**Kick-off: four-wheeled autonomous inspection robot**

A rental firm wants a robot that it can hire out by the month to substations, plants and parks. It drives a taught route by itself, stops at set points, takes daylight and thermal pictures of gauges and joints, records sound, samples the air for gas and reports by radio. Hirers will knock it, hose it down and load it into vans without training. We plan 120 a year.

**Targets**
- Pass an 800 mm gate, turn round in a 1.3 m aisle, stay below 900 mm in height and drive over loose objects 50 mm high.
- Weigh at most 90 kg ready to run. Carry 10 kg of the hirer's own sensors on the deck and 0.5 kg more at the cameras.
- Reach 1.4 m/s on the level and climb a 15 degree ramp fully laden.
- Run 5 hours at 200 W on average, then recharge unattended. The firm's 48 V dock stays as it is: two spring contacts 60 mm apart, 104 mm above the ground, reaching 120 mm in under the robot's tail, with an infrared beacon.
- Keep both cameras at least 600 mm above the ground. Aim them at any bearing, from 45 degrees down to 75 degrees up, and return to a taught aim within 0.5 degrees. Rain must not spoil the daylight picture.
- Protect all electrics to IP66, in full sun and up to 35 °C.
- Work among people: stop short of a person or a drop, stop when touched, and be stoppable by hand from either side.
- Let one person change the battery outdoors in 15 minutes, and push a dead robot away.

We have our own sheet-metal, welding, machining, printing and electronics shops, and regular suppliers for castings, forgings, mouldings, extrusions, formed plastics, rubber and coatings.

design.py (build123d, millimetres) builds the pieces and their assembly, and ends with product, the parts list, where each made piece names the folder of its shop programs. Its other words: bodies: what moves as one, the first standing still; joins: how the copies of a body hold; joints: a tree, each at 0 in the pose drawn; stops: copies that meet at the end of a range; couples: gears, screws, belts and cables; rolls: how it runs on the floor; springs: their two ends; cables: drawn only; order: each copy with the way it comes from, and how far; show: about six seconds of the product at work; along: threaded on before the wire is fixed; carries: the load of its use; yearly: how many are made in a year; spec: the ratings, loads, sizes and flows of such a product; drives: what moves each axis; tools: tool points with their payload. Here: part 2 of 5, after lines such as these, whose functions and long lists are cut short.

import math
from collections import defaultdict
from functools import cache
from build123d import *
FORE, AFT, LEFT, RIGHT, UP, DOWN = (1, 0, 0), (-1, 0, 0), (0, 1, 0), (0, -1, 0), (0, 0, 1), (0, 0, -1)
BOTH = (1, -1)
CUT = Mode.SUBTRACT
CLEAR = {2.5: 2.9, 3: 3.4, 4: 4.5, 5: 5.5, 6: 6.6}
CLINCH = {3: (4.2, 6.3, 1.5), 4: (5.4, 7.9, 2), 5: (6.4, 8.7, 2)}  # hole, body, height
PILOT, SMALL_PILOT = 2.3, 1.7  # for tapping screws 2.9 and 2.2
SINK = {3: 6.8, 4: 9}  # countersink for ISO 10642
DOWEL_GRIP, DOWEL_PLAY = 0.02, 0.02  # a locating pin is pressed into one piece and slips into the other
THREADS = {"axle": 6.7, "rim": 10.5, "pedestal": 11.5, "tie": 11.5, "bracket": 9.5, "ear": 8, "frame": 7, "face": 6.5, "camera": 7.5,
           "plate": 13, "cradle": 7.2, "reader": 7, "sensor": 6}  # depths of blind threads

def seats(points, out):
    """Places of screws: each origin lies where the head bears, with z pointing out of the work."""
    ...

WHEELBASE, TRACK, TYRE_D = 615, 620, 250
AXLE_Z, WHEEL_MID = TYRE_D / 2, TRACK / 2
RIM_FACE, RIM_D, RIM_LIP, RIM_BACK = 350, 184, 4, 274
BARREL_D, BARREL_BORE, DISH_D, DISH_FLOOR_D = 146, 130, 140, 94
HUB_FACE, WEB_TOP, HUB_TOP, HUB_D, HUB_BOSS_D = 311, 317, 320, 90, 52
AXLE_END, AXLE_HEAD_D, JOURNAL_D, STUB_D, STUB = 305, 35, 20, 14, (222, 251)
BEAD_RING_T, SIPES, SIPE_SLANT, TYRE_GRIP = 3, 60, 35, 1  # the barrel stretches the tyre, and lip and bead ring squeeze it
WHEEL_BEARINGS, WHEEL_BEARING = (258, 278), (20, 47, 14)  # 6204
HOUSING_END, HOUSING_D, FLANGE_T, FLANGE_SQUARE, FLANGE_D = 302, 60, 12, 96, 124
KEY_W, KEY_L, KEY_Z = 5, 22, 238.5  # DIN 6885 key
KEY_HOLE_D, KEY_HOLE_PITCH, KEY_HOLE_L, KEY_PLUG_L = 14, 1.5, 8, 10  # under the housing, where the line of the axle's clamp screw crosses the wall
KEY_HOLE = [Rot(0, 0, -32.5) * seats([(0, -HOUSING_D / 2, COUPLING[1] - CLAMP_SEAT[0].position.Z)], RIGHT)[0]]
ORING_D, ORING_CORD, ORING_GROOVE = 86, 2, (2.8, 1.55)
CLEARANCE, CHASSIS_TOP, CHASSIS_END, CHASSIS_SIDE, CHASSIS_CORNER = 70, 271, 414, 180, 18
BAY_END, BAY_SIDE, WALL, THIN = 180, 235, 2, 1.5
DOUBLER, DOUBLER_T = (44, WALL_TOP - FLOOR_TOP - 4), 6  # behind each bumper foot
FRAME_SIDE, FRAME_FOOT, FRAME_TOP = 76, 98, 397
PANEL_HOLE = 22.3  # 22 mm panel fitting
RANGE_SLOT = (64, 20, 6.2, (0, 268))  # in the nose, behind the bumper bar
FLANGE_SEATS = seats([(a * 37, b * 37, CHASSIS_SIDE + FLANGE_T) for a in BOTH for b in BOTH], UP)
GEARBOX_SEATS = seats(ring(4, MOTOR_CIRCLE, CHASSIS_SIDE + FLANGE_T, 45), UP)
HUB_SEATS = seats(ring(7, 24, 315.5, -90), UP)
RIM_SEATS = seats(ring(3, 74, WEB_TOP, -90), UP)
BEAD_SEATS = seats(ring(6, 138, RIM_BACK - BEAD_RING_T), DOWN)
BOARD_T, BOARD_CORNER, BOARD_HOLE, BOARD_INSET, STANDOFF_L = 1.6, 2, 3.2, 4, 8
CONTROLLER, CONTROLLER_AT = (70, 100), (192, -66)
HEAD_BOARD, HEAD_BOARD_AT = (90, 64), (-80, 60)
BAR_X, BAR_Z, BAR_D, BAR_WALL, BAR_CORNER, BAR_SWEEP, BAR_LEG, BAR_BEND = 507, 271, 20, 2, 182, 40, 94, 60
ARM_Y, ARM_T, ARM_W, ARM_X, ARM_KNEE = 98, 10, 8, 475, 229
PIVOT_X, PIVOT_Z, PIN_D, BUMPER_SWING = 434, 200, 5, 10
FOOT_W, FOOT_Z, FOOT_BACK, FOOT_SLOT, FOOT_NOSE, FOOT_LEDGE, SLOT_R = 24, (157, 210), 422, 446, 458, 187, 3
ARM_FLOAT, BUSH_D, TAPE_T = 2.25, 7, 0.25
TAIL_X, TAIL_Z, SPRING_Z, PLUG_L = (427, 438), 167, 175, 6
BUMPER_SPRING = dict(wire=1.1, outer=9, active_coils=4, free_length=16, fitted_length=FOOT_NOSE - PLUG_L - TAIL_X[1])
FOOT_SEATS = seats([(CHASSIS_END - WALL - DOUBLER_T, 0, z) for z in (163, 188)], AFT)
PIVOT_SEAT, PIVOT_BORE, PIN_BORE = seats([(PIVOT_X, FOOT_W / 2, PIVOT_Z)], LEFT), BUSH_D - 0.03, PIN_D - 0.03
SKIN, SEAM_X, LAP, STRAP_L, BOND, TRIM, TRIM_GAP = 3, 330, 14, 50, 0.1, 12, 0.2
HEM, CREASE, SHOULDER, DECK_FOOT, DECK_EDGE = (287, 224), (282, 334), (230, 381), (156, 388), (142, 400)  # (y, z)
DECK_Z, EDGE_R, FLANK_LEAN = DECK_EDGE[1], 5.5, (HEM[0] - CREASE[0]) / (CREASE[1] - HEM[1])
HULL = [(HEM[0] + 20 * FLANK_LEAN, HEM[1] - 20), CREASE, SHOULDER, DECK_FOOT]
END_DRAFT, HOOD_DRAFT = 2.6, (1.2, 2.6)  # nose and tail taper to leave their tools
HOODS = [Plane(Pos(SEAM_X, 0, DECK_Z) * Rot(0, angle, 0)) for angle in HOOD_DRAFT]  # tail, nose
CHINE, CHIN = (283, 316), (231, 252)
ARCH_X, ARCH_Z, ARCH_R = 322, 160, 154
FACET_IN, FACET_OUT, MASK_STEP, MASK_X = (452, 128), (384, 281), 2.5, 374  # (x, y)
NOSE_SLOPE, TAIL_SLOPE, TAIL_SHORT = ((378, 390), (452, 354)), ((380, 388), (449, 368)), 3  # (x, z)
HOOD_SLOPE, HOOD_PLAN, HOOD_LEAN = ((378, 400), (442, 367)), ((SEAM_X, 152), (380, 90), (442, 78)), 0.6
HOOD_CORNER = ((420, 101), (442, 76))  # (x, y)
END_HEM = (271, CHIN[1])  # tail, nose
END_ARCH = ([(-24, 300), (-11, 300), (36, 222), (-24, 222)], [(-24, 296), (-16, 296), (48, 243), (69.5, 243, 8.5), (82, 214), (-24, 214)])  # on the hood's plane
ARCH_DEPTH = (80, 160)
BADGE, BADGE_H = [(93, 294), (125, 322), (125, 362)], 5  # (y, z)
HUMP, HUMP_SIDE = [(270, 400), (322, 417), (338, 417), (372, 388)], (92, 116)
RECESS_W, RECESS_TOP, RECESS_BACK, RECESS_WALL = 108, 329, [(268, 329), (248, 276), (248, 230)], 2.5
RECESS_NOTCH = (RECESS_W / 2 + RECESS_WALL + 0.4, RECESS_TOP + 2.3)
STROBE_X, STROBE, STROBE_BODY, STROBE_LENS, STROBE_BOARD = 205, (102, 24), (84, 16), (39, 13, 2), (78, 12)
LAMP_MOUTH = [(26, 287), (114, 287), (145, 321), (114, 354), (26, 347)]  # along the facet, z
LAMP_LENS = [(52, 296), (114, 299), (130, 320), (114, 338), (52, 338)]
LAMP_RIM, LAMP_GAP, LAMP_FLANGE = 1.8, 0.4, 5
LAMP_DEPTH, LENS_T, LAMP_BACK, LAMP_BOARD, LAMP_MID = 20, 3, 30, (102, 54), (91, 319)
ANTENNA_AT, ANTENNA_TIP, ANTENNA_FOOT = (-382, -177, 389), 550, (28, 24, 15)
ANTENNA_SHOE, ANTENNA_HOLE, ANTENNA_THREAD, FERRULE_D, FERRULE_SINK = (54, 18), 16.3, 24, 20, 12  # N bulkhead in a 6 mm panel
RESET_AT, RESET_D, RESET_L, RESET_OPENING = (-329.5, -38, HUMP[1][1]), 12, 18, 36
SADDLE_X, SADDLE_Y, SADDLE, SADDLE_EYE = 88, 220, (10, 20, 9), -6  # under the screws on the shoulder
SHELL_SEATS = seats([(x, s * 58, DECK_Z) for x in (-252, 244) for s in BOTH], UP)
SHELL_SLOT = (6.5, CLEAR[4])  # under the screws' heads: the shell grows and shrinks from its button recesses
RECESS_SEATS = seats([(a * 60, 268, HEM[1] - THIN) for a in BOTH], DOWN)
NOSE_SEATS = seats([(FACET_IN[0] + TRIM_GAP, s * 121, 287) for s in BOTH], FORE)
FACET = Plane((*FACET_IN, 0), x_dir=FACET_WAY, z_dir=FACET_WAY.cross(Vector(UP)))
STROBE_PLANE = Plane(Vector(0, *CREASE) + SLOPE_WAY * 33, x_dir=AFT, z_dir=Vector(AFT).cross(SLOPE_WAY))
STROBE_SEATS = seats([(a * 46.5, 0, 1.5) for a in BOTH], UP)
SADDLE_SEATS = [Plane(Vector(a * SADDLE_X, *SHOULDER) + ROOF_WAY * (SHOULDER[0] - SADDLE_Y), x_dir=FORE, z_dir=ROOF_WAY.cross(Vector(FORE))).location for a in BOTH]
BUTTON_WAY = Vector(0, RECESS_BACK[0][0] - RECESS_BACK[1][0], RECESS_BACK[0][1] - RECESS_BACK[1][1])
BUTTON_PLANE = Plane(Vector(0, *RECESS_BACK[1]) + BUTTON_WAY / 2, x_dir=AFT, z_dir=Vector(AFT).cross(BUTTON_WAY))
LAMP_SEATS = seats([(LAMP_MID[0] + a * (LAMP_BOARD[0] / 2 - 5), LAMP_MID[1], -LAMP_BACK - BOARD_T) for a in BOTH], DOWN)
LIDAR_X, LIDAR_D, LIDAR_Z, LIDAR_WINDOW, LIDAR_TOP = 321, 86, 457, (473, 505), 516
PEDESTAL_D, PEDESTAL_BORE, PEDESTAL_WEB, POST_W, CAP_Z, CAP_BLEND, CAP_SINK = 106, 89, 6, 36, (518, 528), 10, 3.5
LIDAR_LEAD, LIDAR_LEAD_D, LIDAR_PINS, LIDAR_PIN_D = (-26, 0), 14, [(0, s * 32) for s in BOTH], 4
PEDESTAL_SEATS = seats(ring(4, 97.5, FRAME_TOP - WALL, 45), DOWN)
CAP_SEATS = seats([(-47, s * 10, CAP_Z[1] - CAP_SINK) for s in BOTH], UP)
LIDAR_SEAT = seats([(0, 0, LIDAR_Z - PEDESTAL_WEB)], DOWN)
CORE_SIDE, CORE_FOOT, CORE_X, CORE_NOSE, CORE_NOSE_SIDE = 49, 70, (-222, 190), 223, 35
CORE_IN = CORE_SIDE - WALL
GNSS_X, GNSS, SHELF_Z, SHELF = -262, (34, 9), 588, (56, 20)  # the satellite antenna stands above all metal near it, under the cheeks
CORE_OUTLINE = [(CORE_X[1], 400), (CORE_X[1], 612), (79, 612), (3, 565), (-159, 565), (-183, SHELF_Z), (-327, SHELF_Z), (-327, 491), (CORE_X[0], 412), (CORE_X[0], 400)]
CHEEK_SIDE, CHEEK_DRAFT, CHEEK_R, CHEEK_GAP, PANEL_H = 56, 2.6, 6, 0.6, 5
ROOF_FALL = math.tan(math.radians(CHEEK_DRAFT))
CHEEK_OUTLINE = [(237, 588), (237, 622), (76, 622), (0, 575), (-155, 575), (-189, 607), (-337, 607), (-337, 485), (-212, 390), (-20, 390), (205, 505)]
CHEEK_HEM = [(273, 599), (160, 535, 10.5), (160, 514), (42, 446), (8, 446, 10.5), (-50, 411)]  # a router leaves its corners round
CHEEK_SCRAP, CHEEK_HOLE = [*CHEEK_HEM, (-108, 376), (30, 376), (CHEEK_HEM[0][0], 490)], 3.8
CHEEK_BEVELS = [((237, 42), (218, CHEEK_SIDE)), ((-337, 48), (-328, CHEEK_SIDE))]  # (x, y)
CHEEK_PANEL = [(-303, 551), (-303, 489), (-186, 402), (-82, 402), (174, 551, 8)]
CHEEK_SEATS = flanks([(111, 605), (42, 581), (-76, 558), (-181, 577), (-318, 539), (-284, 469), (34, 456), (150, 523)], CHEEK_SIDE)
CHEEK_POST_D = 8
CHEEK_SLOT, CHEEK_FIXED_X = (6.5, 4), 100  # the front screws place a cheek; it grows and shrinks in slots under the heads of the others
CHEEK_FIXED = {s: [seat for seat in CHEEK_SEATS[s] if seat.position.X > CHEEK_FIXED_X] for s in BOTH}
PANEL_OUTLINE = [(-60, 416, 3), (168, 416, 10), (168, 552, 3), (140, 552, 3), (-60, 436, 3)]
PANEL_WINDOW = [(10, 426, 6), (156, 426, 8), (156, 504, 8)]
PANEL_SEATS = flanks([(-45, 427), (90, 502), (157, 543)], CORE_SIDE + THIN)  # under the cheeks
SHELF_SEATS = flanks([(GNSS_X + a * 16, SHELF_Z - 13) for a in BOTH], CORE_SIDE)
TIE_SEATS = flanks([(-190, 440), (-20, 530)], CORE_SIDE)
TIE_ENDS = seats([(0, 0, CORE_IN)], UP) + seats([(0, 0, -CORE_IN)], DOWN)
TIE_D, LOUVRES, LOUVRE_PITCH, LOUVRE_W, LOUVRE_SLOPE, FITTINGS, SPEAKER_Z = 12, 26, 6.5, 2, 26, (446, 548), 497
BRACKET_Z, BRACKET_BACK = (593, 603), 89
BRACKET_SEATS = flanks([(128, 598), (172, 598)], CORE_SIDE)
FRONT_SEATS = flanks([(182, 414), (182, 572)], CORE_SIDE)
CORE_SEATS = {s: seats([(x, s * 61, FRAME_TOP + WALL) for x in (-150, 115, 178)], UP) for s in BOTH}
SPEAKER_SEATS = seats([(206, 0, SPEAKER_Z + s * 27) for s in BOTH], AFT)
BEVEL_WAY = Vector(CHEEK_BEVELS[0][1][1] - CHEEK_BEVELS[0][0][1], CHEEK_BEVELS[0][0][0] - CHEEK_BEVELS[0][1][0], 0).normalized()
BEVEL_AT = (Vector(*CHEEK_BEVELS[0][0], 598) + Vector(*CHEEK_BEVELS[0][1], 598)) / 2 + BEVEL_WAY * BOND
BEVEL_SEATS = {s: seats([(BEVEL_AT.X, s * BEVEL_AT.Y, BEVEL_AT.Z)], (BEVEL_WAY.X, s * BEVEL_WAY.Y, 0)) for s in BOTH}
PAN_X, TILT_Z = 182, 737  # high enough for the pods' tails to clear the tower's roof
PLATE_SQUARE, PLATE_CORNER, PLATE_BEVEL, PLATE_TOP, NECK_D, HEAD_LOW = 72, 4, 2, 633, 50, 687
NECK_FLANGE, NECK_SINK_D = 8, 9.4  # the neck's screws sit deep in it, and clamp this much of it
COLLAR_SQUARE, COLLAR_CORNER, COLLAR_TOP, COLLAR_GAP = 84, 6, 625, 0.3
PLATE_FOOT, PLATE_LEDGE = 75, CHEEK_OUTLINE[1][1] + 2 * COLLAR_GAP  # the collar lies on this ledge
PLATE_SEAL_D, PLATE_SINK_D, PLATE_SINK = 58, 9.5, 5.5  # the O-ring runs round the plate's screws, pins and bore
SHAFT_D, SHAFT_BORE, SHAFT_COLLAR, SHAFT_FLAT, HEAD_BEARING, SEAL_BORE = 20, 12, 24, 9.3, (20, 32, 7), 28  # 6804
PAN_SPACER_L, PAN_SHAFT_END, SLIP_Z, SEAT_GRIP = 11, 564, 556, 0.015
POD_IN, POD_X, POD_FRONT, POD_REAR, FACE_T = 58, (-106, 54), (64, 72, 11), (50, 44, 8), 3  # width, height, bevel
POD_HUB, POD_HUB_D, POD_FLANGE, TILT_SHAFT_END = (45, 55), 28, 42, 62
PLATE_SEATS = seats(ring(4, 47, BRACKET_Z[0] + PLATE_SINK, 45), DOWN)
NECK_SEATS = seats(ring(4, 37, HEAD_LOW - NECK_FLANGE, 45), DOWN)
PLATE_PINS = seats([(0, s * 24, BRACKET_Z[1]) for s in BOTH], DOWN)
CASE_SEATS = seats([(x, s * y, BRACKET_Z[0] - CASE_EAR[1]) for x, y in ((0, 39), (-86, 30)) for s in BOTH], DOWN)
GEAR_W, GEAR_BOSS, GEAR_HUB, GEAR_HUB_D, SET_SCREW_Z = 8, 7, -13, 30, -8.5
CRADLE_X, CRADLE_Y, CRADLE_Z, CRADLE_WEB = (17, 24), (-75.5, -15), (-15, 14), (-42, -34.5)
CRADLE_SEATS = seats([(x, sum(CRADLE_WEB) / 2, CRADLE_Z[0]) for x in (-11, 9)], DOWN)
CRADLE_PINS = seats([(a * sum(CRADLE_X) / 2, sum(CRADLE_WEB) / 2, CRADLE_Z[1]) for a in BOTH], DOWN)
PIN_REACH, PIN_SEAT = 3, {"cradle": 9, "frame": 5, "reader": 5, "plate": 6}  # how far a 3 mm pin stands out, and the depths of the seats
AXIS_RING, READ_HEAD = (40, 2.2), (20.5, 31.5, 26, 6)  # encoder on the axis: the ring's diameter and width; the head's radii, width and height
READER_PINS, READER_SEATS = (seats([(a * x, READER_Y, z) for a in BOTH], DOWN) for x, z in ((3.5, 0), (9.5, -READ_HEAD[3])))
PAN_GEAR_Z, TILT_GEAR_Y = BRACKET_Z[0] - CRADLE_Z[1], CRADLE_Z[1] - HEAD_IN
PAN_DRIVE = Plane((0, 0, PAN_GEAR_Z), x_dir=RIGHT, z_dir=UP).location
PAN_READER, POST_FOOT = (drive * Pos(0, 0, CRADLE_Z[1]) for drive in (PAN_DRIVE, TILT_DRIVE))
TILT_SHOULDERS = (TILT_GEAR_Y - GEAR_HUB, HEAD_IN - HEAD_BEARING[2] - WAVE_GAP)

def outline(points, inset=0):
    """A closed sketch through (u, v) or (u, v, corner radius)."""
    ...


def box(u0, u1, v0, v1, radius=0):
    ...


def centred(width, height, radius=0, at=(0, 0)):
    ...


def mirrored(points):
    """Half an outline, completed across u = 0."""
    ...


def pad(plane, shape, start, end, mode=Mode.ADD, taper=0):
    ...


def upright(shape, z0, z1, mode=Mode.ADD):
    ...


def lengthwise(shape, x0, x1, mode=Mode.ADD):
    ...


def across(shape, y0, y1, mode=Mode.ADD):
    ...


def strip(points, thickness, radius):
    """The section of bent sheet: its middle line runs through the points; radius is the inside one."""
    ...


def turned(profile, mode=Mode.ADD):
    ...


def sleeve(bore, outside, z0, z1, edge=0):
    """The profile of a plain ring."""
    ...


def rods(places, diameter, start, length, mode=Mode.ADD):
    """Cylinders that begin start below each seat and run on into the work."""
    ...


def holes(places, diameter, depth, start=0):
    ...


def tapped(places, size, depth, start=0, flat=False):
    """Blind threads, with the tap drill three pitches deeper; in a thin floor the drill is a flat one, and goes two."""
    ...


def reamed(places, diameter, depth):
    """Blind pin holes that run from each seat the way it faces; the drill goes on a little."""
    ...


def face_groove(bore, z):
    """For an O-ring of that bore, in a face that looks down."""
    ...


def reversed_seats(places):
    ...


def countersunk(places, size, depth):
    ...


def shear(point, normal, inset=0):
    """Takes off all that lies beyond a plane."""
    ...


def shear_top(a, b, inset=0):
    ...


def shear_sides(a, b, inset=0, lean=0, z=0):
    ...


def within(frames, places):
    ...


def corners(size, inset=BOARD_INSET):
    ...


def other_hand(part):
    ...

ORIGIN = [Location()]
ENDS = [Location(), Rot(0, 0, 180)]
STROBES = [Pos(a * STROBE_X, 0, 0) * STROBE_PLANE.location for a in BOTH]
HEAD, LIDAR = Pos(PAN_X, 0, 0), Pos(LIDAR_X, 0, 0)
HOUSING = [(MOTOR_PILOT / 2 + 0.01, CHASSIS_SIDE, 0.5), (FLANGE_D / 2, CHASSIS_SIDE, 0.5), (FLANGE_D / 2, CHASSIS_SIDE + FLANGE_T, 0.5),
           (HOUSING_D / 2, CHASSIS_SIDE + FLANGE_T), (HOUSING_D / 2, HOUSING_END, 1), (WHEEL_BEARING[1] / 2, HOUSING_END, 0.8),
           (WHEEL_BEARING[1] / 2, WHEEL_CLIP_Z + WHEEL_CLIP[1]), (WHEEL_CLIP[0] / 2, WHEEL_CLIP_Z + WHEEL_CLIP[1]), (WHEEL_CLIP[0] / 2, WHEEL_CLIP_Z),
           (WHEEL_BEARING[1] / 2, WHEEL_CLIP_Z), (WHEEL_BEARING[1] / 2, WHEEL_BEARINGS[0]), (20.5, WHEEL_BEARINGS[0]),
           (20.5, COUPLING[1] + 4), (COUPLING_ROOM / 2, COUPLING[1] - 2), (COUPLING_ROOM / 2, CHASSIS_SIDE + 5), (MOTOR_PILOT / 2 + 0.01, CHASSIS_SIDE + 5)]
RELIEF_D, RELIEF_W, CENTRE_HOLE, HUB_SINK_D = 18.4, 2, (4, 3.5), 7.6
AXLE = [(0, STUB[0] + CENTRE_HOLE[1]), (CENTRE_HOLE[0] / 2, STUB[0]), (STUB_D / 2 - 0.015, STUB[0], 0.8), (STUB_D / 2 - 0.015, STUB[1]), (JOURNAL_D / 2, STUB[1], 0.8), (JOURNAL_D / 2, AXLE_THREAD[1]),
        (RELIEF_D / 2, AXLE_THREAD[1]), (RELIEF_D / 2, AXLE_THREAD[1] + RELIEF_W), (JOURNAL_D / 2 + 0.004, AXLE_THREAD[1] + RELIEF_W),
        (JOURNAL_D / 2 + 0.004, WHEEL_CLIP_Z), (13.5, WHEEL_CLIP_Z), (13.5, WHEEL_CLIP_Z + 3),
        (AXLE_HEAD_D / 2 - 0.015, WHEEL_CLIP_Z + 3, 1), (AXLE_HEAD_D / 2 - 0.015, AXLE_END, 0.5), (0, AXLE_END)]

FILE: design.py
HUB = [(0, AXLE_END), (AXLE_HEAD_D / 2 + 0.01, AXLE_END), (AXLE_HEAD_D / 2 + 0.01, AXLE_END - 2, 0.3), (22, AXLE_END - 2, 0.3), (22, AXLE_END),
       (HUB_D / 2, AXLE_END, 0.5), (HUB_D / 2, HUB_FACE, 0.5), (HUB_BOSS_D / 2 - 0.04, HUB_FACE), (HUB_BOSS_D / 2 - 0.04, HUB_TOP, 1), (0, HUB_TOP)]
RIM = [(HUB_BOSS_D / 2, HUB_FACE, 0.8), (54, HUB_FACE), (BARREL_BORE / 2, HUB_FACE - 11), (BARREL_BORE / 2, RIM_BACK, 0.5), (BARREL_D / 2, RIM_BACK, 0.8),
       (BARREL_D / 2, RIM_FACE - RIM_LIP), (RIM_D / 2, RIM_FACE - RIM_LIP, 0.5), (RIM_D / 2, RIM_FACE, 1), (DISH_D / 2, RIM_FACE, 1.5),
       (DISH_D / 2 - 4, RIM_FACE - 12), (DISH_FLOOR_D / 2, WEB_TOP), (HUB_BOSS_D / 2, WEB_TOP, 0.5)]
SPACER_Z = (WHEEL_BEARINGS[0] + WHEEL_BEARING[2], WHEEL_BEARINGS[1])
RINGS = {"Axle spacer": sleeve(20.1, 27, *SPACER_Z, 0.3), "Housing spacer": sleeve(41, 46.9, *SPACER_Z, 0.3),
         "Pan spacer": sleeve(20.1, 23.6, 0, PAN_SPACER_L, 0.3), "Plate spacer": sleeve(28, 31.9, 0, PAN_SPACER_L, 0.3)}
KEY_FLOOR, KEYWAY_TOP, KEY_SEAT_W, KEYWAY_W = STUB_D / 2 - 3, STUB_D / 2 + 2.3, KEY_W - 0.02, KEY_W + 0.02


def plain_ring(name):
    with BuildPart() as part:
        turned(RINGS[name])
    return part.part


def make_axle_spacer():
    return plain_ring("Axle spacer")


def make_housing_spacer():
    return plain_ring("Housing spacer")


def make_pan_spacer():
    return plain_ring("Pan spacer")


def make_plate_spacer():
    return plain_ring("Plate spacer")


def make_bearing_housing():
    with BuildPart() as part:
        turned(HOUSING)
        upright(centred(FLANGE_SQUARE, FLANGE_SQUARE), CHASSIS_SIDE, HOUSING_END, Mode.INTERSECT)
        face_groove(ORING_D, CHASSIS_SIDE)
        holes(FLANGE_SEATS, CLEAR[6], FLANGE_T)
        holes(GEARBOX_SEATS, CLEAR[5], FLANGE_T)
        holes(KEY_HOLE, KEY_HOLE_D, KEY_HOLE_L)
    return part.part


def key_slot(width=KEY_W):
    with BuildSketch() as sketch:
        with Locations((0, KEY_Z)):
            SlotOverall(KEY_L, width, rotation=90)
    return sketch.sketch


def make_axle():
    with BuildPart() as part:
        turned(AXLE)
        lengthwise(key_slot(KEY_SEAT_W), KEY_FLOOR, STUB_D, CUT)
        tapped(HUB_SEATS, 4, THREADS["axle"], HUB_SEATS[0].position.Z - AXLE_END)
    return part.part


def make_hub():
    with BuildPart() as part:
        turned(HUB)
        holes(HUB_SEATS, CLEAR[4], HUB_TOP - AXLE_END)
        holes(HUB_SEATS, HUB_SINK_D, 10, -10)
        holes(RIM_SEATS, 6, 20)
    return part.part


def make_hub_cap():
    with BuildPart() as part:
        turned(sleeve(0, HUB_BOSS_D - 2, HUB_TOP, HUB_TOP + THIN))
    return part.part


def make_rim():
    with BuildPart() as part:
        turned(RIM)
        holes(RIM_SEATS, CLEAR[6], WEB_TOP - HUB_FACE)
        tapped(BEAD_SEATS, 4, THREADS["rim"], BEAD_RING_T)
    return part.part


def make_bead_ring():
    with BuildPart() as part:
        turned(sleeve(BARREL_BORE - 4, RIM_D, RIM_BACK - BEAD_RING_T, RIM_BACK))
        holes(BEAD_SEATS, CLEAR[4], BEAD_RING_T)
    return part.part


def tyre_body(wear):
    crown, bead, lip, side = TYRE_D / 2 - wear, WHEEL_MID - RIM_BACK + TYRE_GRIP, RIM_D / 2 + 0.3, 40 - wear
    with BuildPart() as part:
        with BuildSketch(Plane.XZ):
            with BuildLine():
                wall = [(lip, side), (lip, bead), (BARREL_D / 2 - TYRE_GRIP, bead), (BARREL_D / 2 - TYRE_GRIP, -bead), (lip, -bead), (lip, -side)]
                Polyline([(r, WHEEL_MID + z) for r, z in wall])
                shoulder = (crown - 6, side - 15)
                ThreePointArc((shoulder[0], WHEEL_MID + shoulder[1]), (crown, WHEEL_MID), (shoulder[0], WHEEL_MID - shoulder[1]))
                for s in BOTH:
                    RadiusArc((lip, WHEEL_MID + s * side), (shoulder[0], WHEEL_MID + s * shoulder[1]), s * (27 - wear))
            make_face()
        revolve(axis=Axis.Z)
    return part.part


def sipe_pair(slant):
    carcass = tyre_body(1.2)
    with BuildPart() as sipes:
        for s in BOTH:
            with Locations(Pos(TYRE_D / 2 - 8, 0, WHEEL_MID + s * 21) * Rot(s * slant, 0, 0)):
                Box(22, 1.2, 36)
        add(carcass, mode=CUT)
    return sipes.part


def make_tyre():
    """Crossed sipes make the tread's diamonds"""
    pairs = [sipe_pair(s * SIPE_SLANT) for s in BOTH]
    with BuildPart() as part:
        add(tyre_body(0))
        for s in BOTH:
            turned(sleeve(TYRE_D - 3, TYRE_D + 2, WHEEL_MID + s * 3 - 0.8, WHEEL_MID + s * 3 + 0.8), CUT)
        for pair in pairs:
            with PolarLocations(0, SIPES):
                add(pair, mode=CUT)
    return part.part


# ---- Bumpers
def bar_path():
    sweep = math.radians(BAR_SWEEP)
    tip = (BAR_X - BAR_LEG * math.sin(sweep), BAR_CORNER + BAR_LEG * math.cos(sweep))
    return [(tip[0], -tip[1], BAR_Z), (BAR_X, -BAR_CORNER, BAR_Z), (BAR_X, BAR_CORNER, BAR_Z), (*tip, BAR_Z)]


def along_bar(bore, outside, front_only=False):
    with BuildPart() as part:
        with BuildLine() as path:
            FilletPolyline(*bar_path(), radius=BAR_BEND)
        with BuildSketch(Plane(path.line @ 0, x_dir=UP, z_dir=path.line % 0)):
            Circle(outside / 2)
            Circle(bore / 2, mode=CUT)
            if front_only:
                add(outline([(0, 0), (BAR_D, BAR_D * 0.6), (-BAR_D, BAR_D * 0.6)]), mode=Mode.INTERSECT)
        sweep()
    return part.part


def make_bumper_bar():
    return along_bar(BAR_D - 2 * BAR_WALL, BAR_D)


def make_slide_tape():
    """The bar rises as it gives way; the tape lets it slide up a tyre or a rubber boot."""
    return along_bar(BAR_D, BAR_D + 2 * TAPE_T, front_only=True)


def make_bumper_arm():
    """Its heel rests on the foot's ledge; its tail lies between the spring and the switch."""
    back, front, top, under = ARM_X - ARM_W / 2, ARM_X + ARM_W / 2, BAR_Z + ARM_W / 2, BAR_Z - ARM_W / 2
    with BuildPart() as part:
        across([(TAIL_X[0], TAIL_Z), (TAIL_X[1], TAIL_Z), (TAIL_X[1], 191, 2), (449, 197, 2), (450, FOOT_LEDGE), (456, FOOT_LEDGE), (456, 211, 2),
                (front, ARM_KNEE - 2, 4), (front, under, 3), (BAR_X, under), (BAR_X, top), (back, top, 6), (back, ARM_KNEE + 2, 2), (453, 218.5, 1),
                (449, 224, 1), (441, 218, 1), (444, 213, 1), (TAIL_X[0], 206, 5)], -ARM_T / 2, ARM_T / 2)
        holes(seats([(BAR_X, ARM_T, BAR_Z)], LEFT), BAR_D, 2 * ARM_T)
        holes(PIVOT_SEAT, PIVOT_BORE, FOOT_W)
    return part.part


FOOT_OUTLINE = [(CHASSIS_END, FOOT_Z[0]), (FOOT_BACK + 3, FOOT_Z[0], 3), (PIVOT_X, 165, 3), (FOOT_NOSE, 165, 2), (FOOT_NOSE, FOOT_LEDGE + 1),
                (FOOT_SLOT - 1, FOOT_LEDGE + 1, 4), (FOOT_SLOT - 1, FOOT_Z[1], 9), (FOOT_BACK + 6, FOOT_Z[1], 6), (CHASSIS_END, 195)]
FOOT_SLOTS = [box(FOOT_BACK, end, -ARM_T / 2 - ARM_FLOAT, ARM_T / 2 + ARM_FLOAT, SLOT_R) for end in (FOOT_NOSE + 10, FOOT_SLOT)]  # above and below the ledge
SENSOR_THREAD, PLUG_THREAD = seats([(CHASSIS_END, 0, SPRING_Z)], AFT), seats([(FOOT_NOSE, 0, SPRING_Z)], FORE)


def make_bumper_foot():
    with BuildPart() as part:
        across(FOOT_OUTLINE, -FOOT_W / 2, FOOT_W / 2)
        upright(FOOT_SLOTS[0], FOOT_LEDGE, FOOT_Z[1], CUT)
        upright(FOOT_SLOTS[1], FOOT_Z[0], FOOT_LEDGE, CUT)
        holes(PIVOT_SEAT, PIN_BORE, FOOT_W)
        holes(FOOT_SEATS, 5, FOOT_BACK - CHASSIS_END + 2, WALL + DOUBLER_T)
        holes(SENSOR_THREAD, 8, FOOT_BACK - CHASSIS_END + 2)
        holes(PLUG_THREAD, PLUG_D, FOOT_NOSE - FOOT_SLOT + 3)
    return part.part


PLUG_D, PLUG_SLOT = 12, (2, 2)
STOP_D, STOP_LEAN = 4.5, math.radians(BUMPER_SWING)  # the plug's nose reaches through the spring, and stops the arm's tail before the coils close
STOP_X = PIVOT_X + (TAIL_X[1] - PIVOT_X) / math.cos(STOP_LEAN) + (PIVOT_Z - SPRING_Z + STOP_D / 2) * math.tan(STOP_LEAN)
PLUG = [(0, STOP_X - FOOT_NOSE), (STOP_D / 2, STOP_X - FOOT_NOSE), (3.2, -PLUG_L - 3), (3.2, -PLUG_L),
        (PLUG_D / 2, -PLUG_L, 0.7), (PLUG_D / 2, -1.6), (5.3, -1.6), (5.3, 0), (9, 0, 0.3), (9, 3.5, 0.8), (0, 3.5)]


def make_spring_plug():
    with BuildPart() as part:
        turned(PLUG)
        upright(centred(20, PLUG_SLOT[0]), PLUG[-1][1] - PLUG_SLOT[1], 5, CUT)
    return part.part


def make_bumper_spring():
    with BuildPart() as part:
        turned(sleeve(BUMPER_SPRING["outer"] - 2 * BUMPER_SPRING["wire"], BUMPER_SPRING["outer"], 0, BUMPER_SPRING["fitted_length"]))
    return part.part


# ---- Shell
@cache
def hull_section(inset):
    """The section of the shell, set in from the outside; its flanks run on below the hem."""
    with BuildSketch() as sketch:
        add(outline(mirrored([*HULL, DECK_EDGE]), inset))
        hollow = [v for v in sketch.vertices() if abs(abs(v.X) - DECK_FOOT[0]) < 5]
        fillet([v for v in sketch.vertices() if v.Y > HEM[1] and v not in hollow], EDGE_R - inset)
        fillet([sketch.vertices().sort_by_distance(v)[0] for v in hollow], EDGE_R - SKIN + inset)
    return sketch.sketch


def strobe_window():
    """As seen from above, wide enough for the strobe to go in square to the shoulder."""
    edges = [STROBE_PLANE.from_local_coords((0, s * (STROBE_BODY[1] / 2 + 0.5), z)).Y for s in BOTH for z in (0, -SKIN)]
    return [box(a * STROBE_X - STROBE_BODY[0] / 2 - 1, a * STROBE_X + STROBE_BODY[0] / 2 + 1, s * min(edges), s * max(edges), 2.6) for a in BOTH for s in BOTH]


def deck_openings():
    """For the tower, the lidar's pedestal and the reset button."""
    with BuildSketch() as sketch:
        add(outline(box(CORE_X[0] - 4.5, CORE_X[1] + 5.5, -CORE_FOOT - 2.5, CORE_FOOT + 2.5, 8.5)))
        add(outline(centred(RESET_OPENING + 6, RESET_OPENING + 6, 8.5, (RESET_AT[0] + 3, RESET_AT[1]))))
        with Locations((LIDAR_X, 0)):
            Circle(PEDESTAL_D / 2 + 1.5)
    return sketch.sketch


def shell_slots():
    with BuildSketch() as sketch:
        with Locations([(seat.position.X, seat.position.Y) for seat in SHELL_SEATS]):
            SlotOverall(*SHELL_SLOT)
    return sketch.sketch


def make_shell_middle():
    with BuildPart() as part:
        lengthwise(hull_section(0), -SEAM_X, SEAM_X)
        lengthwise(hull_section(SKIN), -SEAM_X, SEAM_X, CUT)
        shear((0, 0, HEM[1] + TRIM_GAP), DOWN)
        holes(seats([(a * ARCH_X, 300, ARCH_Z) for a in BOTH], LEFT), 2 * ARCH_R, 600)
        for a in BOTH:
            across(box(a * ARCH_X, a * SEAM_X, HEM[1], ARCH_Z + ARCH_R), -300, 300, CUT)
        across(box(-RECESS_NOTCH[0], RECESS_NOTCH[0], HEM[1], RECESS_NOTCH[1]), -300, 300, CUT)
        for window in strobe_window():
            upright(window, CREASE[1], DECK_Z, CUT)
        upright(deck_openings(), DECK_Z - SKIN, DECK_Z, CUT)
        upright(shell_slots(), DECK_Z - SKIN, DECK_Z, CUT)
        holes(within(ENDS, SADDLE_SEATS), CLEAR[3], SKIN)
        holes(within(within(ENDS, STROBES), STROBE_SEATS), SMALL_PILOT, 6)
    return part.part


TAPER = math.tan(math.radians(END_DRAFT))


def drafted(y, z):
    """The normal of a face that runs lengthwise and tapers toward the end."""
    return Vector(0, y, z).normalized() + Vector(TAPER, 0, 0)


@cache
def end_core(nose):
    """The nose or the tail, pointing forward, set in by its edge radius and running on past its trimmed edges."""
    short, rear = 0 if nose else TAIL_SHORT, SEAM_X - TRIM
    with BuildPart() as badge:
        pad(Plane.YZ, outline(mirrored(BADGE), 1), FACET_IN[0] - EDGE_R - 1, FACET_IN[0] - EDGE_R + BADGE_H, taper=45)
        shear_top(*NOSE_SLOPE, EDGE_R)
    hoods = []
    for edge in (HOOD_PLAN[:2], HOOD_PLAN[1:])[:1 + nose]:
        with BuildPart() as hood:
            upright(box(rear, FACET_IN[0], -DECK_FOOT[0] - 9, DECK_FOOT[0] + 9), NOSE_SLOPE[1][1] - EDGE_R, DECK_Z)
            shear(HOODS[nose].origin, HOODS[nose].z_dir, EDGE_R)
            for s in BOTH:
                shear((SEAM_X, s * DECK_EDGE[0], DECK_Z), drafted(s * (DECK_Z - DECK_FOOT[1]), DECK_FOOT[0] - DECK_EDGE[0]), EDGE_R)
            shear_sides(*edge, EDGE_R, HOOD_LEAN, DECK_Z)
            shear_sides(*HOOD_CORNER, EDGE_R, HOOD_LEAN, HOOD_SLOPE[1][1])
            shear_top(*(HOOD_SLOPE if nose else HUMP[2:]), EDGE_R)
            shear((HOOD_SLOPE[1][0], 0, HOOD_SLOPE[1][1]), (1, 0, 0.6), EDGE_R)
        hoods.append(hood.part)
    with BuildPart() as part:
        ramp = MASK_X - EDGE_R * math.tan(math.pi / 8)
        stations = [(rear, 0), (ramp, 0), (ramp + MASK_STEP, MASK_STEP), (FACET_IN[0] + 20, MASK_STEP)]
        loft([Plane.YZ.offset(x) * outline(mirrored(HULL), EDGE_R + step + (x - SEAM_X) * TAPER) for x, step in stations], ruled=True)
        shear_top(*(NOSE_SLOPE if nose else TAIL_SLOPE), EDGE_R)
        for s in BOTH:
            shear((SEAM_X, s * CHIN[0], CHIN[1]), drafted(s * (CHINE[1] - CHIN[1]), CHIN[0] - CHINE[0]), EDGE_R)
        shear_sides(FACET_OUT, FACET_IN, EDGE_R + short)
        shear((FACET_IN[0] - short, 0, 0), FORE, EDGE_R)
        shear((FACET_IN[0], 0, CHIN[1] + 8), (1, 0, -0.6), EDGE_R)
        shear((FACET_IN[0], 0, END_HEM[nose] - TRIM), drafted(0, -1), EDGE_R)
        add(hoods + [badge.part] * nose)
    return part.part


@cache
def end_body(nose, inset):
    with BuildPart() as part:
        add(end_core(nose))
        offset(amount=EDGE_R - inset, kind=Kind.ARC)
    return part.part


def hood_opening(nose):
    """The part of the deck's openings that falls on an end."""
    faces = (ENDS[not nose] * deck_openings()).faces()
    return Pos(-SEAM_X, 0) * faces.sort_by(Axis.X)[-1]


def end_skin(nose):
    """Formed from sheet; the wheel arches are routed into its chin from below."""
    add(end_body(nose, 0))
    add(end_body(nose, SKIN), mode=CUT)
    shear((SEAM_X + TRIM_GAP, 0, 0), AFT)
    shear((0, 0, END_HEM[nose]), DOWN)
    for s in BOTH:
        pad(HOODS[nose], [(x, s * y, *radius) for x, y, *radius in END_ARCH[nose]], -ARCH_DEPTH[1], -ARCH_DEPTH[0], CUT)
    pad(HOODS[nose], hood_opening(nose), -2 * SKIN, 1, CUT)


def lamp_opening(gap):
    """The rim of a headlight as seen from ahead."""
    rim = outline(LAMP_MOUTH, -LAMP_RIM - gap).face().outer_wire().order_edges()
    return [(point.Y, point.Z, 5.8 + gap) for point in (FACET.from_local_coords(edge @ 0) for edge in rim)]


def make_nose():
    with BuildPart() as part:
        end_skin(True)
        for s in BOTH:
            lengthwise([(s * y, z, radius) for y, z, radius in lamp_opening(LAMP_GAP)], MASK_X + MASK_STEP, FACET_IN[0], CUT)
        lengthwise(centred(*RANGE_SLOT), CHASSIS_END, FACET_IN[0] + 1, CUT)
        holes(NOSE_SEATS, CLEAR[3], SKIN + TRIM_GAP)
    return part.part


ANTENNA_SEAT = seats([(-ANTENNA_AT[0], -ANTENNA_AT[1], ANTENNA_AT[2])], UP)


def make_tail():
    with BuildPart() as part:
        end_skin(False)
        holes(ANTENNA_SEAT, ANTENNA_FOOT[1] + 0.3, ANTENNA_FOOT[2])
    return part.part


def make_antenna_foot():
    """A cup that levels the tail's slope, and lets the antenna's ferrule down into it."""
    collar, spigot, height = ANTENNA_FOOT
    with BuildPart() as part:
        rods(ANTENNA_SEAT, collar, 0, height)
        add(end_body(False, -TRIM_GAP), mode=CUT)
        rods(ANTENNA_SEAT, spigot, 0, height)
        holes(ANTENNA_SEAT, FERRULE_D + 0.3, FERRULE_SINK)
        holes(ANTENNA_SEAT, ANTENNA_HOLE, height)
    return part.part


def make_antenna_shoe():
    """It spreads a knock on the antenna over the inside of the tail, and gives the nut a level face."""
    with BuildPart() as part:
        rods(ANTENNA_SEAT, ANTENNA_SHOE[0], 0, ANTENNA_SHOE[1])
        add(end_body(False, SKIN + TRIM_GAP), mode=Mode.INTERSECT)
        holes(ANTENNA_SEAT, ANTENNA_FOOT[1] + 0.3, ANTENNA_FOOT[2])
        holes(ANTENNA_SEAT, ANTENNA_HOLE, ANTENNA_SHOE[1])
    return part.part


def hump_body(inset):
    with BuildPart() as part:
        across(box(HUMP[0][0] - 60, HUMP[3][0] + 20, DECK_Z - TRIM / 2 - EDGE_R, HUMP[1][1] - EDGE_R), -150, 150)
        shear_top(*HUMP[:2], EDGE_R)
        shear_top(*HUMP[2:], EDGE_R)
        for s in BOTH:
            shear((0, s * HUMP_SIDE[0], HUMP[1][1]), (0, s * (HUMP[1][1] - HUMP[3][1]), HUMP_SIDE[1] - HUMP_SIDE[0]), EDGE_R)
        offset(amount=EDGE_R - inset, kind=Kind.ARC)
        shear((0, 0, DECK_Z - TRIM / 2), DOWN)
    return part.part


def hump_rim():
    """It follows the deck and the tail's hood."""
    return [(HUMP[0][0] - 30, DECK_Z + BOND), (SEAM_X, DECK_Z + BOND), (HUMP[3][0], DECK_Z + BOND - (HUMP[3][0] - SEAM_X) * math.tan(math.radians(HOOD_DRAFT[0])))]


RESET_SEAT = seats([(-RESET_AT[0], -RESET_AT[1], RESET_AT[2])], UP)

def make_hump():
    """It carries the reset button."""
    with BuildPart() as part:
        add(hump_body(0))
        add(hump_body(SKIN), mode=CUT)
        shear((HUMP[0][0] + 4, 0, 0), AFT)  # a blunt edge for the feather edge
        across([*hump_rim(), (HUMP[3][0], DECK_Z - TRIM), (hump_rim()[0][0], DECK_Z - TRIM)], -150, 150, CUT)
        holes(RESET_SEAT, RESET_D + 0.2, 2 * SKIN)
    return part.part


def make_seam_strap():
    with BuildPart() as part:
        upright(centred(2 * LAP, STRAP_L, 3), -SKIN - BOND - THIN, -SKIN - BOND)
    return part.part


def make_cable_saddle():
    """It holds a strobe's lead up under the shoulder."""
    length, width, height = SADDLE
    with BuildPart() as part:
        upright(centred(length, width, 2, (0, SADDLE_EYE / 2)), -SKIN - height, -SKIN)
        holes(ORIGIN, PILOT, height, SKIN)
        holes(seats([(length / 2, SADDLE_EYE - 1, -SKIN - height / 2)], FORE), 5, length)
        upright(centred(length, 2.4, 0, (0, SADDLE_EYE - 1)), -SKIN - height / 2, -SKIN, CUT)
    return part.part


def make_button_recess():
    half = RECESS_W / 2
    flank = lambda z, inset=0: (HEM[0] - FLANK_LEAN * (z - HEM[1]) - inset, z)
    top, floor = RECESS_TOP + 2, RECESS_BACK[2][1]
    knee = Vector(0, *RECESS_BACK[1]) - BUTTON_PLANE.z_dir * RECESS_WALL
    back = lambda z: (knee.Y + (z - knee.Z) * BUTTON_WAY.Y / BUTTON_WAY.Z, z)
    with BuildPart() as part:
        lengthwise([flank(HEM[1]), flank(top), back(top), back(knee.Z), (knee.Y, HEM[1])], -half - RECESS_WALL, half + RECESS_WALL)
        lengthwise([flank(HEM[1], SKIN + BOND), flank(top - 4, SKIN + BOND), flank(top - 4, 2 * SKIN), flank(HEM[1], 2 * SKIN)], -half - LAP, half + LAP)
        for seat in RECESS_SEATS:
            upright(centred(11, 11, 0, (seat.position.X, seat.position.Y)), HEM[1], HEM[1] + 12)
        lengthwise([(300, floor), (300, RECESS_TOP), *RECESS_BACK], -half, half, CUT)
        holes([BUTTON_PLANE.location], PANEL_HOLE, 4)
        holes(RECESS_SEATS, PILOT, 11)
    return part.part


@cache
def make_lamp_bezel_left():
    """It is bonded behind the nose, and screwed to it by an ear."""
    screw = NOSE_SEATS[0].position
    with BuildPart() as ear:
        upright(box(screw.X - 19, screw.X, screw.Y - 5, screw.Y + 34), screw.Z - 5, screw.Z + 5)
        shear((FACET_IN[0] - SKIN, 0, 0), FORE)
        shear(FACET.origin, FACET.z_dir, SKIN + BOND)
    with BuildPart() as rim:
        lengthwise(lamp_opening(0), MASK_X, FACET_IN[0])
        pad(FACET, outline(LAMP_MOUTH, -10), -SKIN - BOND, 0, Mode.INTERSECT)
    with BuildPart() as part:
        add(rim.part)
        pad(FACET, outline(LAMP_MOUTH, -LAMP_FLANGE), -SKIN - 2, -SKIN - BOND)
        add(ear.part)
        loft([FACET.offset(-SKIN - 2) * outline(LAMP_MOUTH, -LAMP_RIM), FACET.offset(-LAMP_DEPTH) * outline(LAMP_LENS, -4)], ruled=True)
        pad(FACET, outline(LAMP_LENS, -4), -LAMP_BACK, -LAMP_DEPTH)
        rods(within([FACET.location], LAMP_SEATS), 8, BOARD_T, LAMP_BACK - LAMP_DEPTH + 3)
        loft([FACET * outline(LAMP_MOUTH), FACET.offset(-LAMP_DEPTH) * outline(LAMP_LENS)], ruled=True, mode=CUT)
        pad(FACET, outline(LAMP_LENS, -1.8), -LAMP_BACK, -LAMP_DEPTH, CUT)
        holes(within([FACET.location], LAMP_SEATS), PILOT, 11)
        holes(NOSE_SEATS[:1], PILOT, 15)
    return part.part


def make_lamp_bezel_right():
    return other_hand(make_lamp_bezel_left())


def make_lamp_lens():
    with BuildPart() as part:
        upright(outline(LAMP_LENS, -1.5), -LENS_T / 2, LENS_T / 2)
    return part.part


STROBE_FLANGE, STROBE_DEPTH, STROBE_PAD = 1.5, 6, (7, 14, 5.5)


def make_strobe_pad():
    """It doubles the shell under a strobe's screw."""
    with BuildPart() as part:
        upright(centred(*STROBE_PAD[:2], 1), -STROBE_PAD[2], 0)
        holes(ORIGIN, SMALL_PILOT, STROBE_PAD[2])
    return part.part


def make_strobe_frame():
    with BuildPart() as part:
        upright(centred(*STROBE, 2), 0, STROBE_FLANGE)
        upright(centred(*STROBE_BODY, 3), -STROBE_DEPTH, 0)
        upright(centred(2 * STROBE_LENS[0] + 0.6, STROBE_LENS[1] + 0.6), STROBE_FLANGE - STROBE_LENS[2], STROBE_FLANGE, CUT)
        upright(centred(STROBE_BOARD[0] + 0.5, STROBE_BOARD[1] + 0.3), 1.5 - STROBE_DEPTH, 0, CUT)
        upright(centred(12, 8, 2), -STROBE_DEPTH, 0, CUT)
        holes(STROBE_SEATS, 2.6, STROBE_FLANGE)
    return part.part


def make_strobe_lens():
    with BuildPart() as part:
        upright(centred(*STROBE_LENS[:2]), STROBE_FLANGE - STROBE_LENS[2], STROBE_FLANGE)
    return part.part


def bare_board(size, spots):
    with BuildPart() as part:
        upright(centred(*size, BOARD_CORNER), 0, BOARD_T)
        if spots:
            holes(seats([(*p, BOARD_T) for p in spots], UP), BOARD_HOLE, BOARD_T)
    return part.part


LAMP_HOLES = [(seat.position.X - LAMP_MID[0], 0) for seat in LAMP_SEATS]


def make_strobe_board():
    return bare_board(STROBE_BOARD, [])


def make_lamp_board():
    return bare_board(LAMP_BOARD, LAMP_HOLES)


def make_controller_board():
    return bare_board(CONTROLLER, corners(CONTROLLER))


def make_head_board():
    return bare_board(HEAD_BOARD, corners(HEAD_BOARD))


# ---- Lidar mount
PEDESTAL = [(0, LIDAR_Z - PEDESTAL_WEB), (PEDESTAL_BORE / 2, LIDAR_Z - PEDESTAL_WEB), (PEDESTAL_BORE / 2, FRAME_TOP, 0.5), (PEDESTAL_D / 2, FRAME_TOP, 0.5),
            (PEDESTAL_D / 2, CAP_Z[0], 0.3), (PEDESTAL_BORE / 2, CAP_Z[0], 0.3), (PEDESTAL_BORE / 2, LIDAR_Z), (0, LIDAR_Z)]
CAP = [(0, CAP_Z[1] - 3), (PEDESTAL_BORE / 2 - 0.5, CAP_Z[1] - 3), (PEDESTAL_BORE / 2 - 0.5, CAP_Z[0], 0.5), (PEDESTAL_D / 2, CAP_Z[0], 0.5), (PEDESTAL_D / 2, CAP_Z[1], 1), (0, CAP_Z[1])]
CAP_GRIP = CAP_Z[1] - CAP_SINK - CAP_Z[0]


def make_lidar_pedestal():
    """A tube with a web; above the web only a post at the back is left, which carries the cap."""
    reach = PEDESTAL_D / 2 + 5
    with BuildPart() as part:
        turned(PEDESTAL)
        upright([(reach, reach), (-reach, reach), (-reach, POST_W / 2), (0, POST_W / 2), (0, -POST_W / 2), (-reach, -POST_W / 2), (-reach, -reach), (reach, -reach)], LIDAR_Z, CAP_Z[0], CUT)
        tapped(PEDESTAL_SEATS, 4, THREADS["pedestal"], WALL)
        tapped(CAP_SEATS, 3, THREADS["pedestal"], CAP_GRIP)
        holes(LIDAR_SEAT, CLEAR[6], PEDESTAL_WEB)
        holes(seats([(*p, LIDAR_Z) for p in LIDAR_PINS], UP), LIDAR_PIN_D + 0.1, PEDESTAL_WEB)
        holes(seats([(*LIDAR_LEAD, LIDAR_Z)], UP), LIDAR_LEAD_D, PEDESTAL_WEB)
    return part.part


def make_lidar_cap():
    """Its back is rounded down into the post."""
    rear, (low, top) = -PEDESTAL_D / 2, CAP_Z
    with BuildPart() as part:
        turned(CAP)
        across([(rear, low - 1), (PEDESTAL_D, low - 1), (PEDESTAL_D, top), (rear, top, CAP_BLEND)], -PEDESTAL_D, PEDESTAL_D, Mode.INTERSECT)
        holes(CAP_SEATS, SINK[3], CAP_SINK, -CAP_SINK)
        countersunk(CAP_SEATS, 3, CAP_GRIP)
    return part.part


# ---- Tower
def tower_plate(side):
    y, low = side * (CORE_SIDE - WALL / 2), FRAME_TOP + WALL / 2
    with BuildPart() as part:
        across([(x, max(z, FRAME_TOP + 2 * WALL)) for x, z in CORE_OUTLINE], y - WALL / 2, y + WALL / 2)
        lengthwise(strip([(y, low + 10), (y, low), (side * CORE_FOOT, low)], WALL, WALL), *CORE_X)
        holes(CORE_SEATS[side], CLEAR[5], WALL)
        holes(CHEEK_SEATS[side], CLINCH[3][0], 10)
        holes(PANEL_SEATS[side], CLINCH[3][0], 10)
        holes(TIE_SEATS[side] + SHELF_SEATS[side] + BRACKET_SEATS[side], CLEAR[4], WALL)
        holes(FRONT_SEATS[side], CLEAR[3], WALL)
        across(PANEL_WINDOW, y - WALL, y + WALL, CUT)
    return part.part


def make_tower_plate_left():
    return tower_plate(1)


def make_tower_plate_right():
    return tower_plate(-1)


def make_tower_panel():
    """It covers the window through which the leads are seen to fold as the tower is lowered; drawn on the left."""
    with BuildPart() as part:
        across(PANEL_OUTLINE, CORE_SIDE, CORE_SIDE + THIN)
        holes(PANEL_SEATS[1], CLEAR[3], THIN)
        holes(CHEEK_SEATS[1], CHEEK_POST_D + 1.5, 10)
    return part.part


def make_antenna_shelf():
    """It ties the tower's tail and is the satellite antenna's ground plane."""
    y, top = CORE_IN - WALL / 2, SHELF_Z - WALL / 2
    with BuildPart() as part:
        lengthwise(strip(mirrored([(y, SHELF_Z - SHELF[1]), (y, top)]), WALL, WALL), GNSS_X - SHELF[0] / 2, GNSS_X + SHELF[0] / 2)
        holes(SHELF_SEATS[1] + SHELF_SEATS[-1], CLINCH[4][0], WALL, WALL)
        holes(seats([(GNSS_X, 0, SHELF_Z)], UP), 12.3, WALL)
    return part.part


def make_tower_tie():
    with BuildPart() as part:
        turned(sleeve(0, TIE_D, -CORE_IN, CORE_IN))
        tapped(TIE_ENDS, 4, THREADS["tie"])
    return part.part


def make_tower_front():
    back, low, top = CORE_X[1], DECK_Z + 0.5, BRACKET_Z[0] - 0.5
    knee, nose = (back + 3, CORE_SIDE), (CORE_NOSE, CORE_NOSE_SIDE)
    with BuildPart() as room:
        upright(box(back - 1, CORE_NOSE - SKIN, -CORE_IN + 1, CORE_IN - 1), low, top)
        shear_sides(knee, nose, SKIN)
        shear((CORE_NOSE, 0, low + 14), (14, 0, -30), SKIN)
    with BuildPart() as part:
        upright(box(back, CORE_NOSE, -CORE_SIDE, CORE_SIDE), low, top)
        shear_sides(knee, nose)
        shear((CORE_NOSE, 0, low + 14), (14, 0, -30))
        add(room.part, mode=CUT)
        for s in BOTH:
            across(box(back - 15, back + 4, low + 6, top - 12), *sorted((s * (CORE_IN - 8), s * CORE_IN)))
            holes(FRONT_SEATS[s], PILOT, 12)
            face = Plane(((knee[0] + nose[0]) / 2 + 1, s * ((knee[1] + nose[1]) / 2 - 0.5), low + 20), x_dir=(nose[0] - knee[0], s * (nose[1] - knee[1]), 0))
            with Locations([face.location * Pos(0, 0, k * LOUVRE_PITCH) * Rot(0, -LOUVRE_SLOPE, 0) for k in range(LOUVRES)]):
                Box(24, 2 * SKIN + 1, LOUVRE_W, mode=CUT)
        rods(SPEAKER_SEATS, 8, 2, CORE_NOSE - SKIN - SPEAKER_SEATS[0].position.X - 1)
        holes(SPEAKER_SEATS, PILOT, 11)
        holes(seats([(CORE_NOSE, 0, z) for z in FITTINGS], FORE), 8.3, SKIN)
    return part.part


@cache
def cheek_body(inset):
    """The left cheek as it lies on the forming tool, set in from the outside."""
    spare = 12
    grown = outline(CHEEK_OUTLINE, CHEEK_R - spare * math.tan(math.radians(CHEEK_DRAFT)))
    with BuildPart() as core:
        extrude(Plane.XZ.offset(spare) * grown, CHEEK_SIDE + spare - CHEEK_R, dir=LEFT)
        draft(core.faces().filter_by(Axis.Y, reverse=True), Plane((0, -spare, 0), z_dir=LEFT), CHEEK_DRAFT)
        for (x0, y0), (x1, y1) in CHEEK_BEVELS:
            shear((x0, y0, 0), (math.copysign(y1 - y0, x0), abs(x1 - x0), 0), CHEEK_R)
    with BuildPart() as part:
        add(core.part)
        offset(amount=CHEEK_R - inset, kind=Kind.ARC)
        slope = 50
        foot = outline(CHEEK_PANEL, inset * math.tan(math.radians(45 - slope / 2)))
        top = outline(CHEEK_PANEL, inset * math.tan(math.radians(45 - slope / 2)) + PANEL_H * math.tan(math.radians(slope)))
        loft([Plane.XZ.offset(inset - CHEEK_SIDE) * foot, Plane.XZ.offset(inset - CHEEK_SIDE - PANEL_H) * top], ruled=True)
    return part.part


PLATE_NOTCH = box(PAN_X - PLATE_FOOT / 2 - 1, PAN_X + PLATE_FOOT / 2 + 1, 612, 627)


def cheek_slots():
    with BuildSketch() as sketch:
        with Locations([(seat.position.X, seat.position.Z) for seat in CHEEK_SEATS[1] if seat.position.X < CHEEK_FIXED_X]):
            SlotOverall(*CHEEK_SLOT)
    return sketch.sketch


@cache
def make_tower_cheek_left():
    """Its edges lean by the draft of the forming tool"""
    with BuildPart() as part:
        add(cheek_body(0))
        add(cheek_body(SKIN), mode=CUT)
        shear((0, CHEEK_GAP / 2, 0), RIGHT)
        shear((0, 0, CHEEK_HEM[-1][1]), DOWN)
        across(CHEEK_SCRAP, 0, 70, CUT)
        across(PLATE_NOTCH, 0, PLATE_FOOT / 2 + 1, CUT)
        across(cheek_slots(), CHEEK_SIDE - SKIN, CHEEK_SIDE, CUT)
        holes(CHEEK_FIXED[1] + BEVEL_SEATS[1], CHEEK_HOLE, 2 * SKIN, -1)
    return part.part


def make_tower_cheek_right():
    return other_hand(make_tower_cheek_left())


# ---- Head
def bracket_outline():
    touch = BEVEL_AT - BEVEL_WAY * (SKIN + BOND) - Vector(PAN_X, 0, 0)
    ear = [(touch.X + k * BEVEL_WAY.Y, touch.Y - k * BEVEL_WAY.X) for k in (-4.5, 4.5)]
    step = CORE_X[1] - PAN_X + 2
    half = [(BRACKET_BACK - PAN_X, CORE_IN), (step, CORE_IN, 3.2), (step + 4, ear[0][1]), *ear]
    return [*half, *((x, -y, *r) for x, y, *r in reversed(half))]


def make_head_bracket():
    """The roof of the pan drive's case: outside the head plate's O-ring, no hole leads through into it."""
    to_head = [HEAD.inverse()]
    with BuildPart() as part:
        upright(bracket_outline(), *BRACKET_Z)
        holes(seats([(0, 0, BRACKET_Z[1])], UP), SEAL_BORE, 10)
        holes(PLATE_SEATS, CLEAR[5], 10)
        holes(PLATE_SEATS, PLATE_SINK_D, PLATE_SINK, -PLATE_SINK)
        holes(CASE_SEATS, 4, 40)
        tapped(within([PAN_DRIVE], CRADLE_SEATS), 4, THREADS["cradle"], CRADLE_Z[1] - CRADLE_Z[0], flat=True)
        tapped(within([PAN_READER], READER_SEATS), 3, THREADS["reader"], READ_HEAD[3], flat=True)
        holes(reversed_seats(PLATE_PINS), 4 - DOWEL_GRIP, BRACKET_Z[1] - BRACKET_Z[0])
        reamed(reversed_seats(within([PAN_DRIVE], CRADLE_PINS)), 3 + DOWEL_PLAY, PIN_REACH + 0.5)
        reamed(reversed_seats(within([PAN_READER], READER_PINS)), 3 - DOWEL_GRIP, PIN_SEAT["reader"])
        tapped(within(to_head, BRACKET_SEATS[1] + BRACKET_SEATS[-1]), 4, THREADS["bracket"], WALL)
        tapped(within(to_head, BEVEL_SEATS[1] + BEVEL_SEATS[-1]), 3, THREADS["ear"], SKIN + BOND)
    return part.part


PAN_BEARINGS = (BRACKET_Z[1], BRACKET_Z[1] + HEAD_BEARING[2] + PAN_SPACER_L)
PAN_SHOULDER = PAN_BEARINGS[1] + HEAD_BEARING[2]
PAN_NUT_Z = PAN_GEAR_Z - GEAR_BOSS
PAN_THREAD = (PAN_SHAFT_END, PAN_NUT_Z + 0.5)  # M20 x 1


def make_head_plate():
    with BuildPart() as part:
        upright(centred(PLATE_SQUARE, PLATE_SQUARE, PLATE_CORNER), BRACKET_Z[1], PLATE_TOP)
        chamfer(part.faces().sort_by(Axis.Z)[-1].edges(), PLATE_BEVEL)
        upright(centred(PLATE_FOOT, PLATE_FOOT, PLATE_CORNER), BRACKET_Z[1], PLATE_LEDGE)
        turned([(0, BRACKET_Z[1]), (HEAD_BEARING[1] / 2 + 0.5, BRACKET_Z[1]), (HEAD_BEARING[1] / 2, BRACKET_Z[1] + 0.5), (HEAD_BEARING[1] / 2, PAN_SHOULDER),
                (SEAL_BORE / 2, PAN_SHOULDER), (SEAL_BORE / 2, PAN_SHOULDER + 1), (HEAD_BEARING[1] / 2, PAN_SHOULDER + 1), (HEAD_BEARING[1] / 2, PLATE_TOP - 0.5),
                (HEAD_BEARING[1] / 2 + 0.5, PLATE_TOP), (0, PLATE_TOP)], CUT)
        face_groove(PLATE_SEAL_D, BRACKET_Z[1])
        tapped(PLATE_SEATS, 5, THREADS["plate"], BRACKET_Z[1] - BRACKET_Z[0] - PLATE_SINK)
        reamed(reversed_seats(PLATE_PINS), 4 + DOWEL_PLAY, PIN_SEAT["plate"] + 0.5)
    return part.part


def make_head_collar():
    """The plinth round the head plate; it laps the cheeks' roof, and sheds the rain over their notch."""
    ridge = CHEEK_OUTLINE[1][1] + COLLAR_GAP
    eaves = ridge - COLLAR_SQUARE * ROOF_FALL
    with BuildPart() as part:
        upright(centred(COLLAR_SQUARE, COLLAR_SQUARE, COLLAR_CORNER), eaves, COLLAR_TOP)
        fillet(part.faces().sort_by(Axis.Z)[-1].edges(), 1)
        lengthwise([(-COLLAR_SQUARE, eaves), (COLLAR_SQUARE, eaves), (0, ridge)], -COLLAR_SQUARE, COLLAR_SQUARE, CUT)
        for square, top in ((PLATE_FOOT, PLATE_LEDGE), (PLATE_SQUARE, COLLAR_TOP)):
            upright(centred(square + 2 * COLLAR_GAP, square + 2 * COLLAR_GAP, PLATE_CORNER), eaves, top, CUT)
    return part.part


JOURNAL = SHAFT_D / 2 - 0.005
PAN_SHAFT = [(SHAFT_BORE / 2, PAN_SHAFT_END, 0.5), (SHAFT_D / 2, PAN_SHAFT_END, 0.8), (SHAFT_D / 2, PAN_THREAD[1]), (RELIEF_D / 2, PAN_THREAD[1]),
             (RELIEF_D / 2, PAN_THREAD[1] + RELIEF_W), (JOURNAL, PAN_THREAD[1] + RELIEF_W),
             (JOURNAL, PAN_SHOULDER), (SHAFT_COLLAR / 2, PAN_SHOULDER, 0.5), (SHAFT_COLLAR / 2, PLATE_TOP + 1), (NECK_D / 2, PLATE_TOP + 1, 0.5),
             (NECK_D / 2, HEAD_LOW, 0.5), (SHAFT_D / 2 - 0.02, HEAD_LOW), (SHAFT_D / 2 - 0.02, HEAD_LOW + 6, 0.5), (SHAFT_BORE / 2, HEAD_LOW + 6, 1)]
TILT_SHAFT = [(SHAFT_BORE / 2, -TILT_SHAFT_END, 1), (JOURNAL, -TILT_SHAFT_END, 0.8), (JOURNAL, TILT_SHOULDERS[0]), (SHAFT_COLLAR / 2, TILT_SHOULDERS[0], 0.5),
              (SHAFT_COLLAR / 2, TILT_SHOULDERS[1], 0.5), (JOURNAL, TILT_SHOULDERS[1]), (JOURNAL, TILT_SHAFT_END, 0.8), (SHAFT_BORE / 2, TILT_SHAFT_END, 1)]
POD_HUB_PROFILE = [(SHAFT_D / 2 + 0.01, POD_HUB[0], 0.5), (POD_HUB_D / 2, POD_HUB[0], 0.5), (POD_HUB_D / 2, POD_HUB[1]), (POD_FLANGE / 2, POD_HUB[1], 0.3),
                   (POD_FLANGE / 2, POD_IN, 0.3), (SHAFT_D / 2 + 0.01, POD_IN, 0.5)]
POD_HUB_SCREW = seats([(POD_HUB_D / 2, 0, sum(POD_HUB) / 2)], FORE)
FLAT_L, PAN_FLAT, TILT_FLATS = 6, PAN_GEAR_Z - SET_SCREW_Z, (-sum(POD_HUB) / 2, TILT_GEAR_Y - SET_SCREW_Z, sum(POD_HUB) / 2)


def make_pan_shaft():
    with BuildPart() as part:
        turned(PAN_SHAFT)
        upright(box(SHAFT_FLAT, SHAFT_D, -8, 8), PAN_FLAT - FLAT_L / 2, PAN_FLAT + FLAT_L / 2, CUT)
        countersunk(NECK_SEATS, 4, NECK_FLANGE + 1)
        holes(NECK_SEATS, NECK_SINK_D, HEAD_LOW - PLATE_TOP, PLATE_TOP - HEAD_LOW)
    return part.part
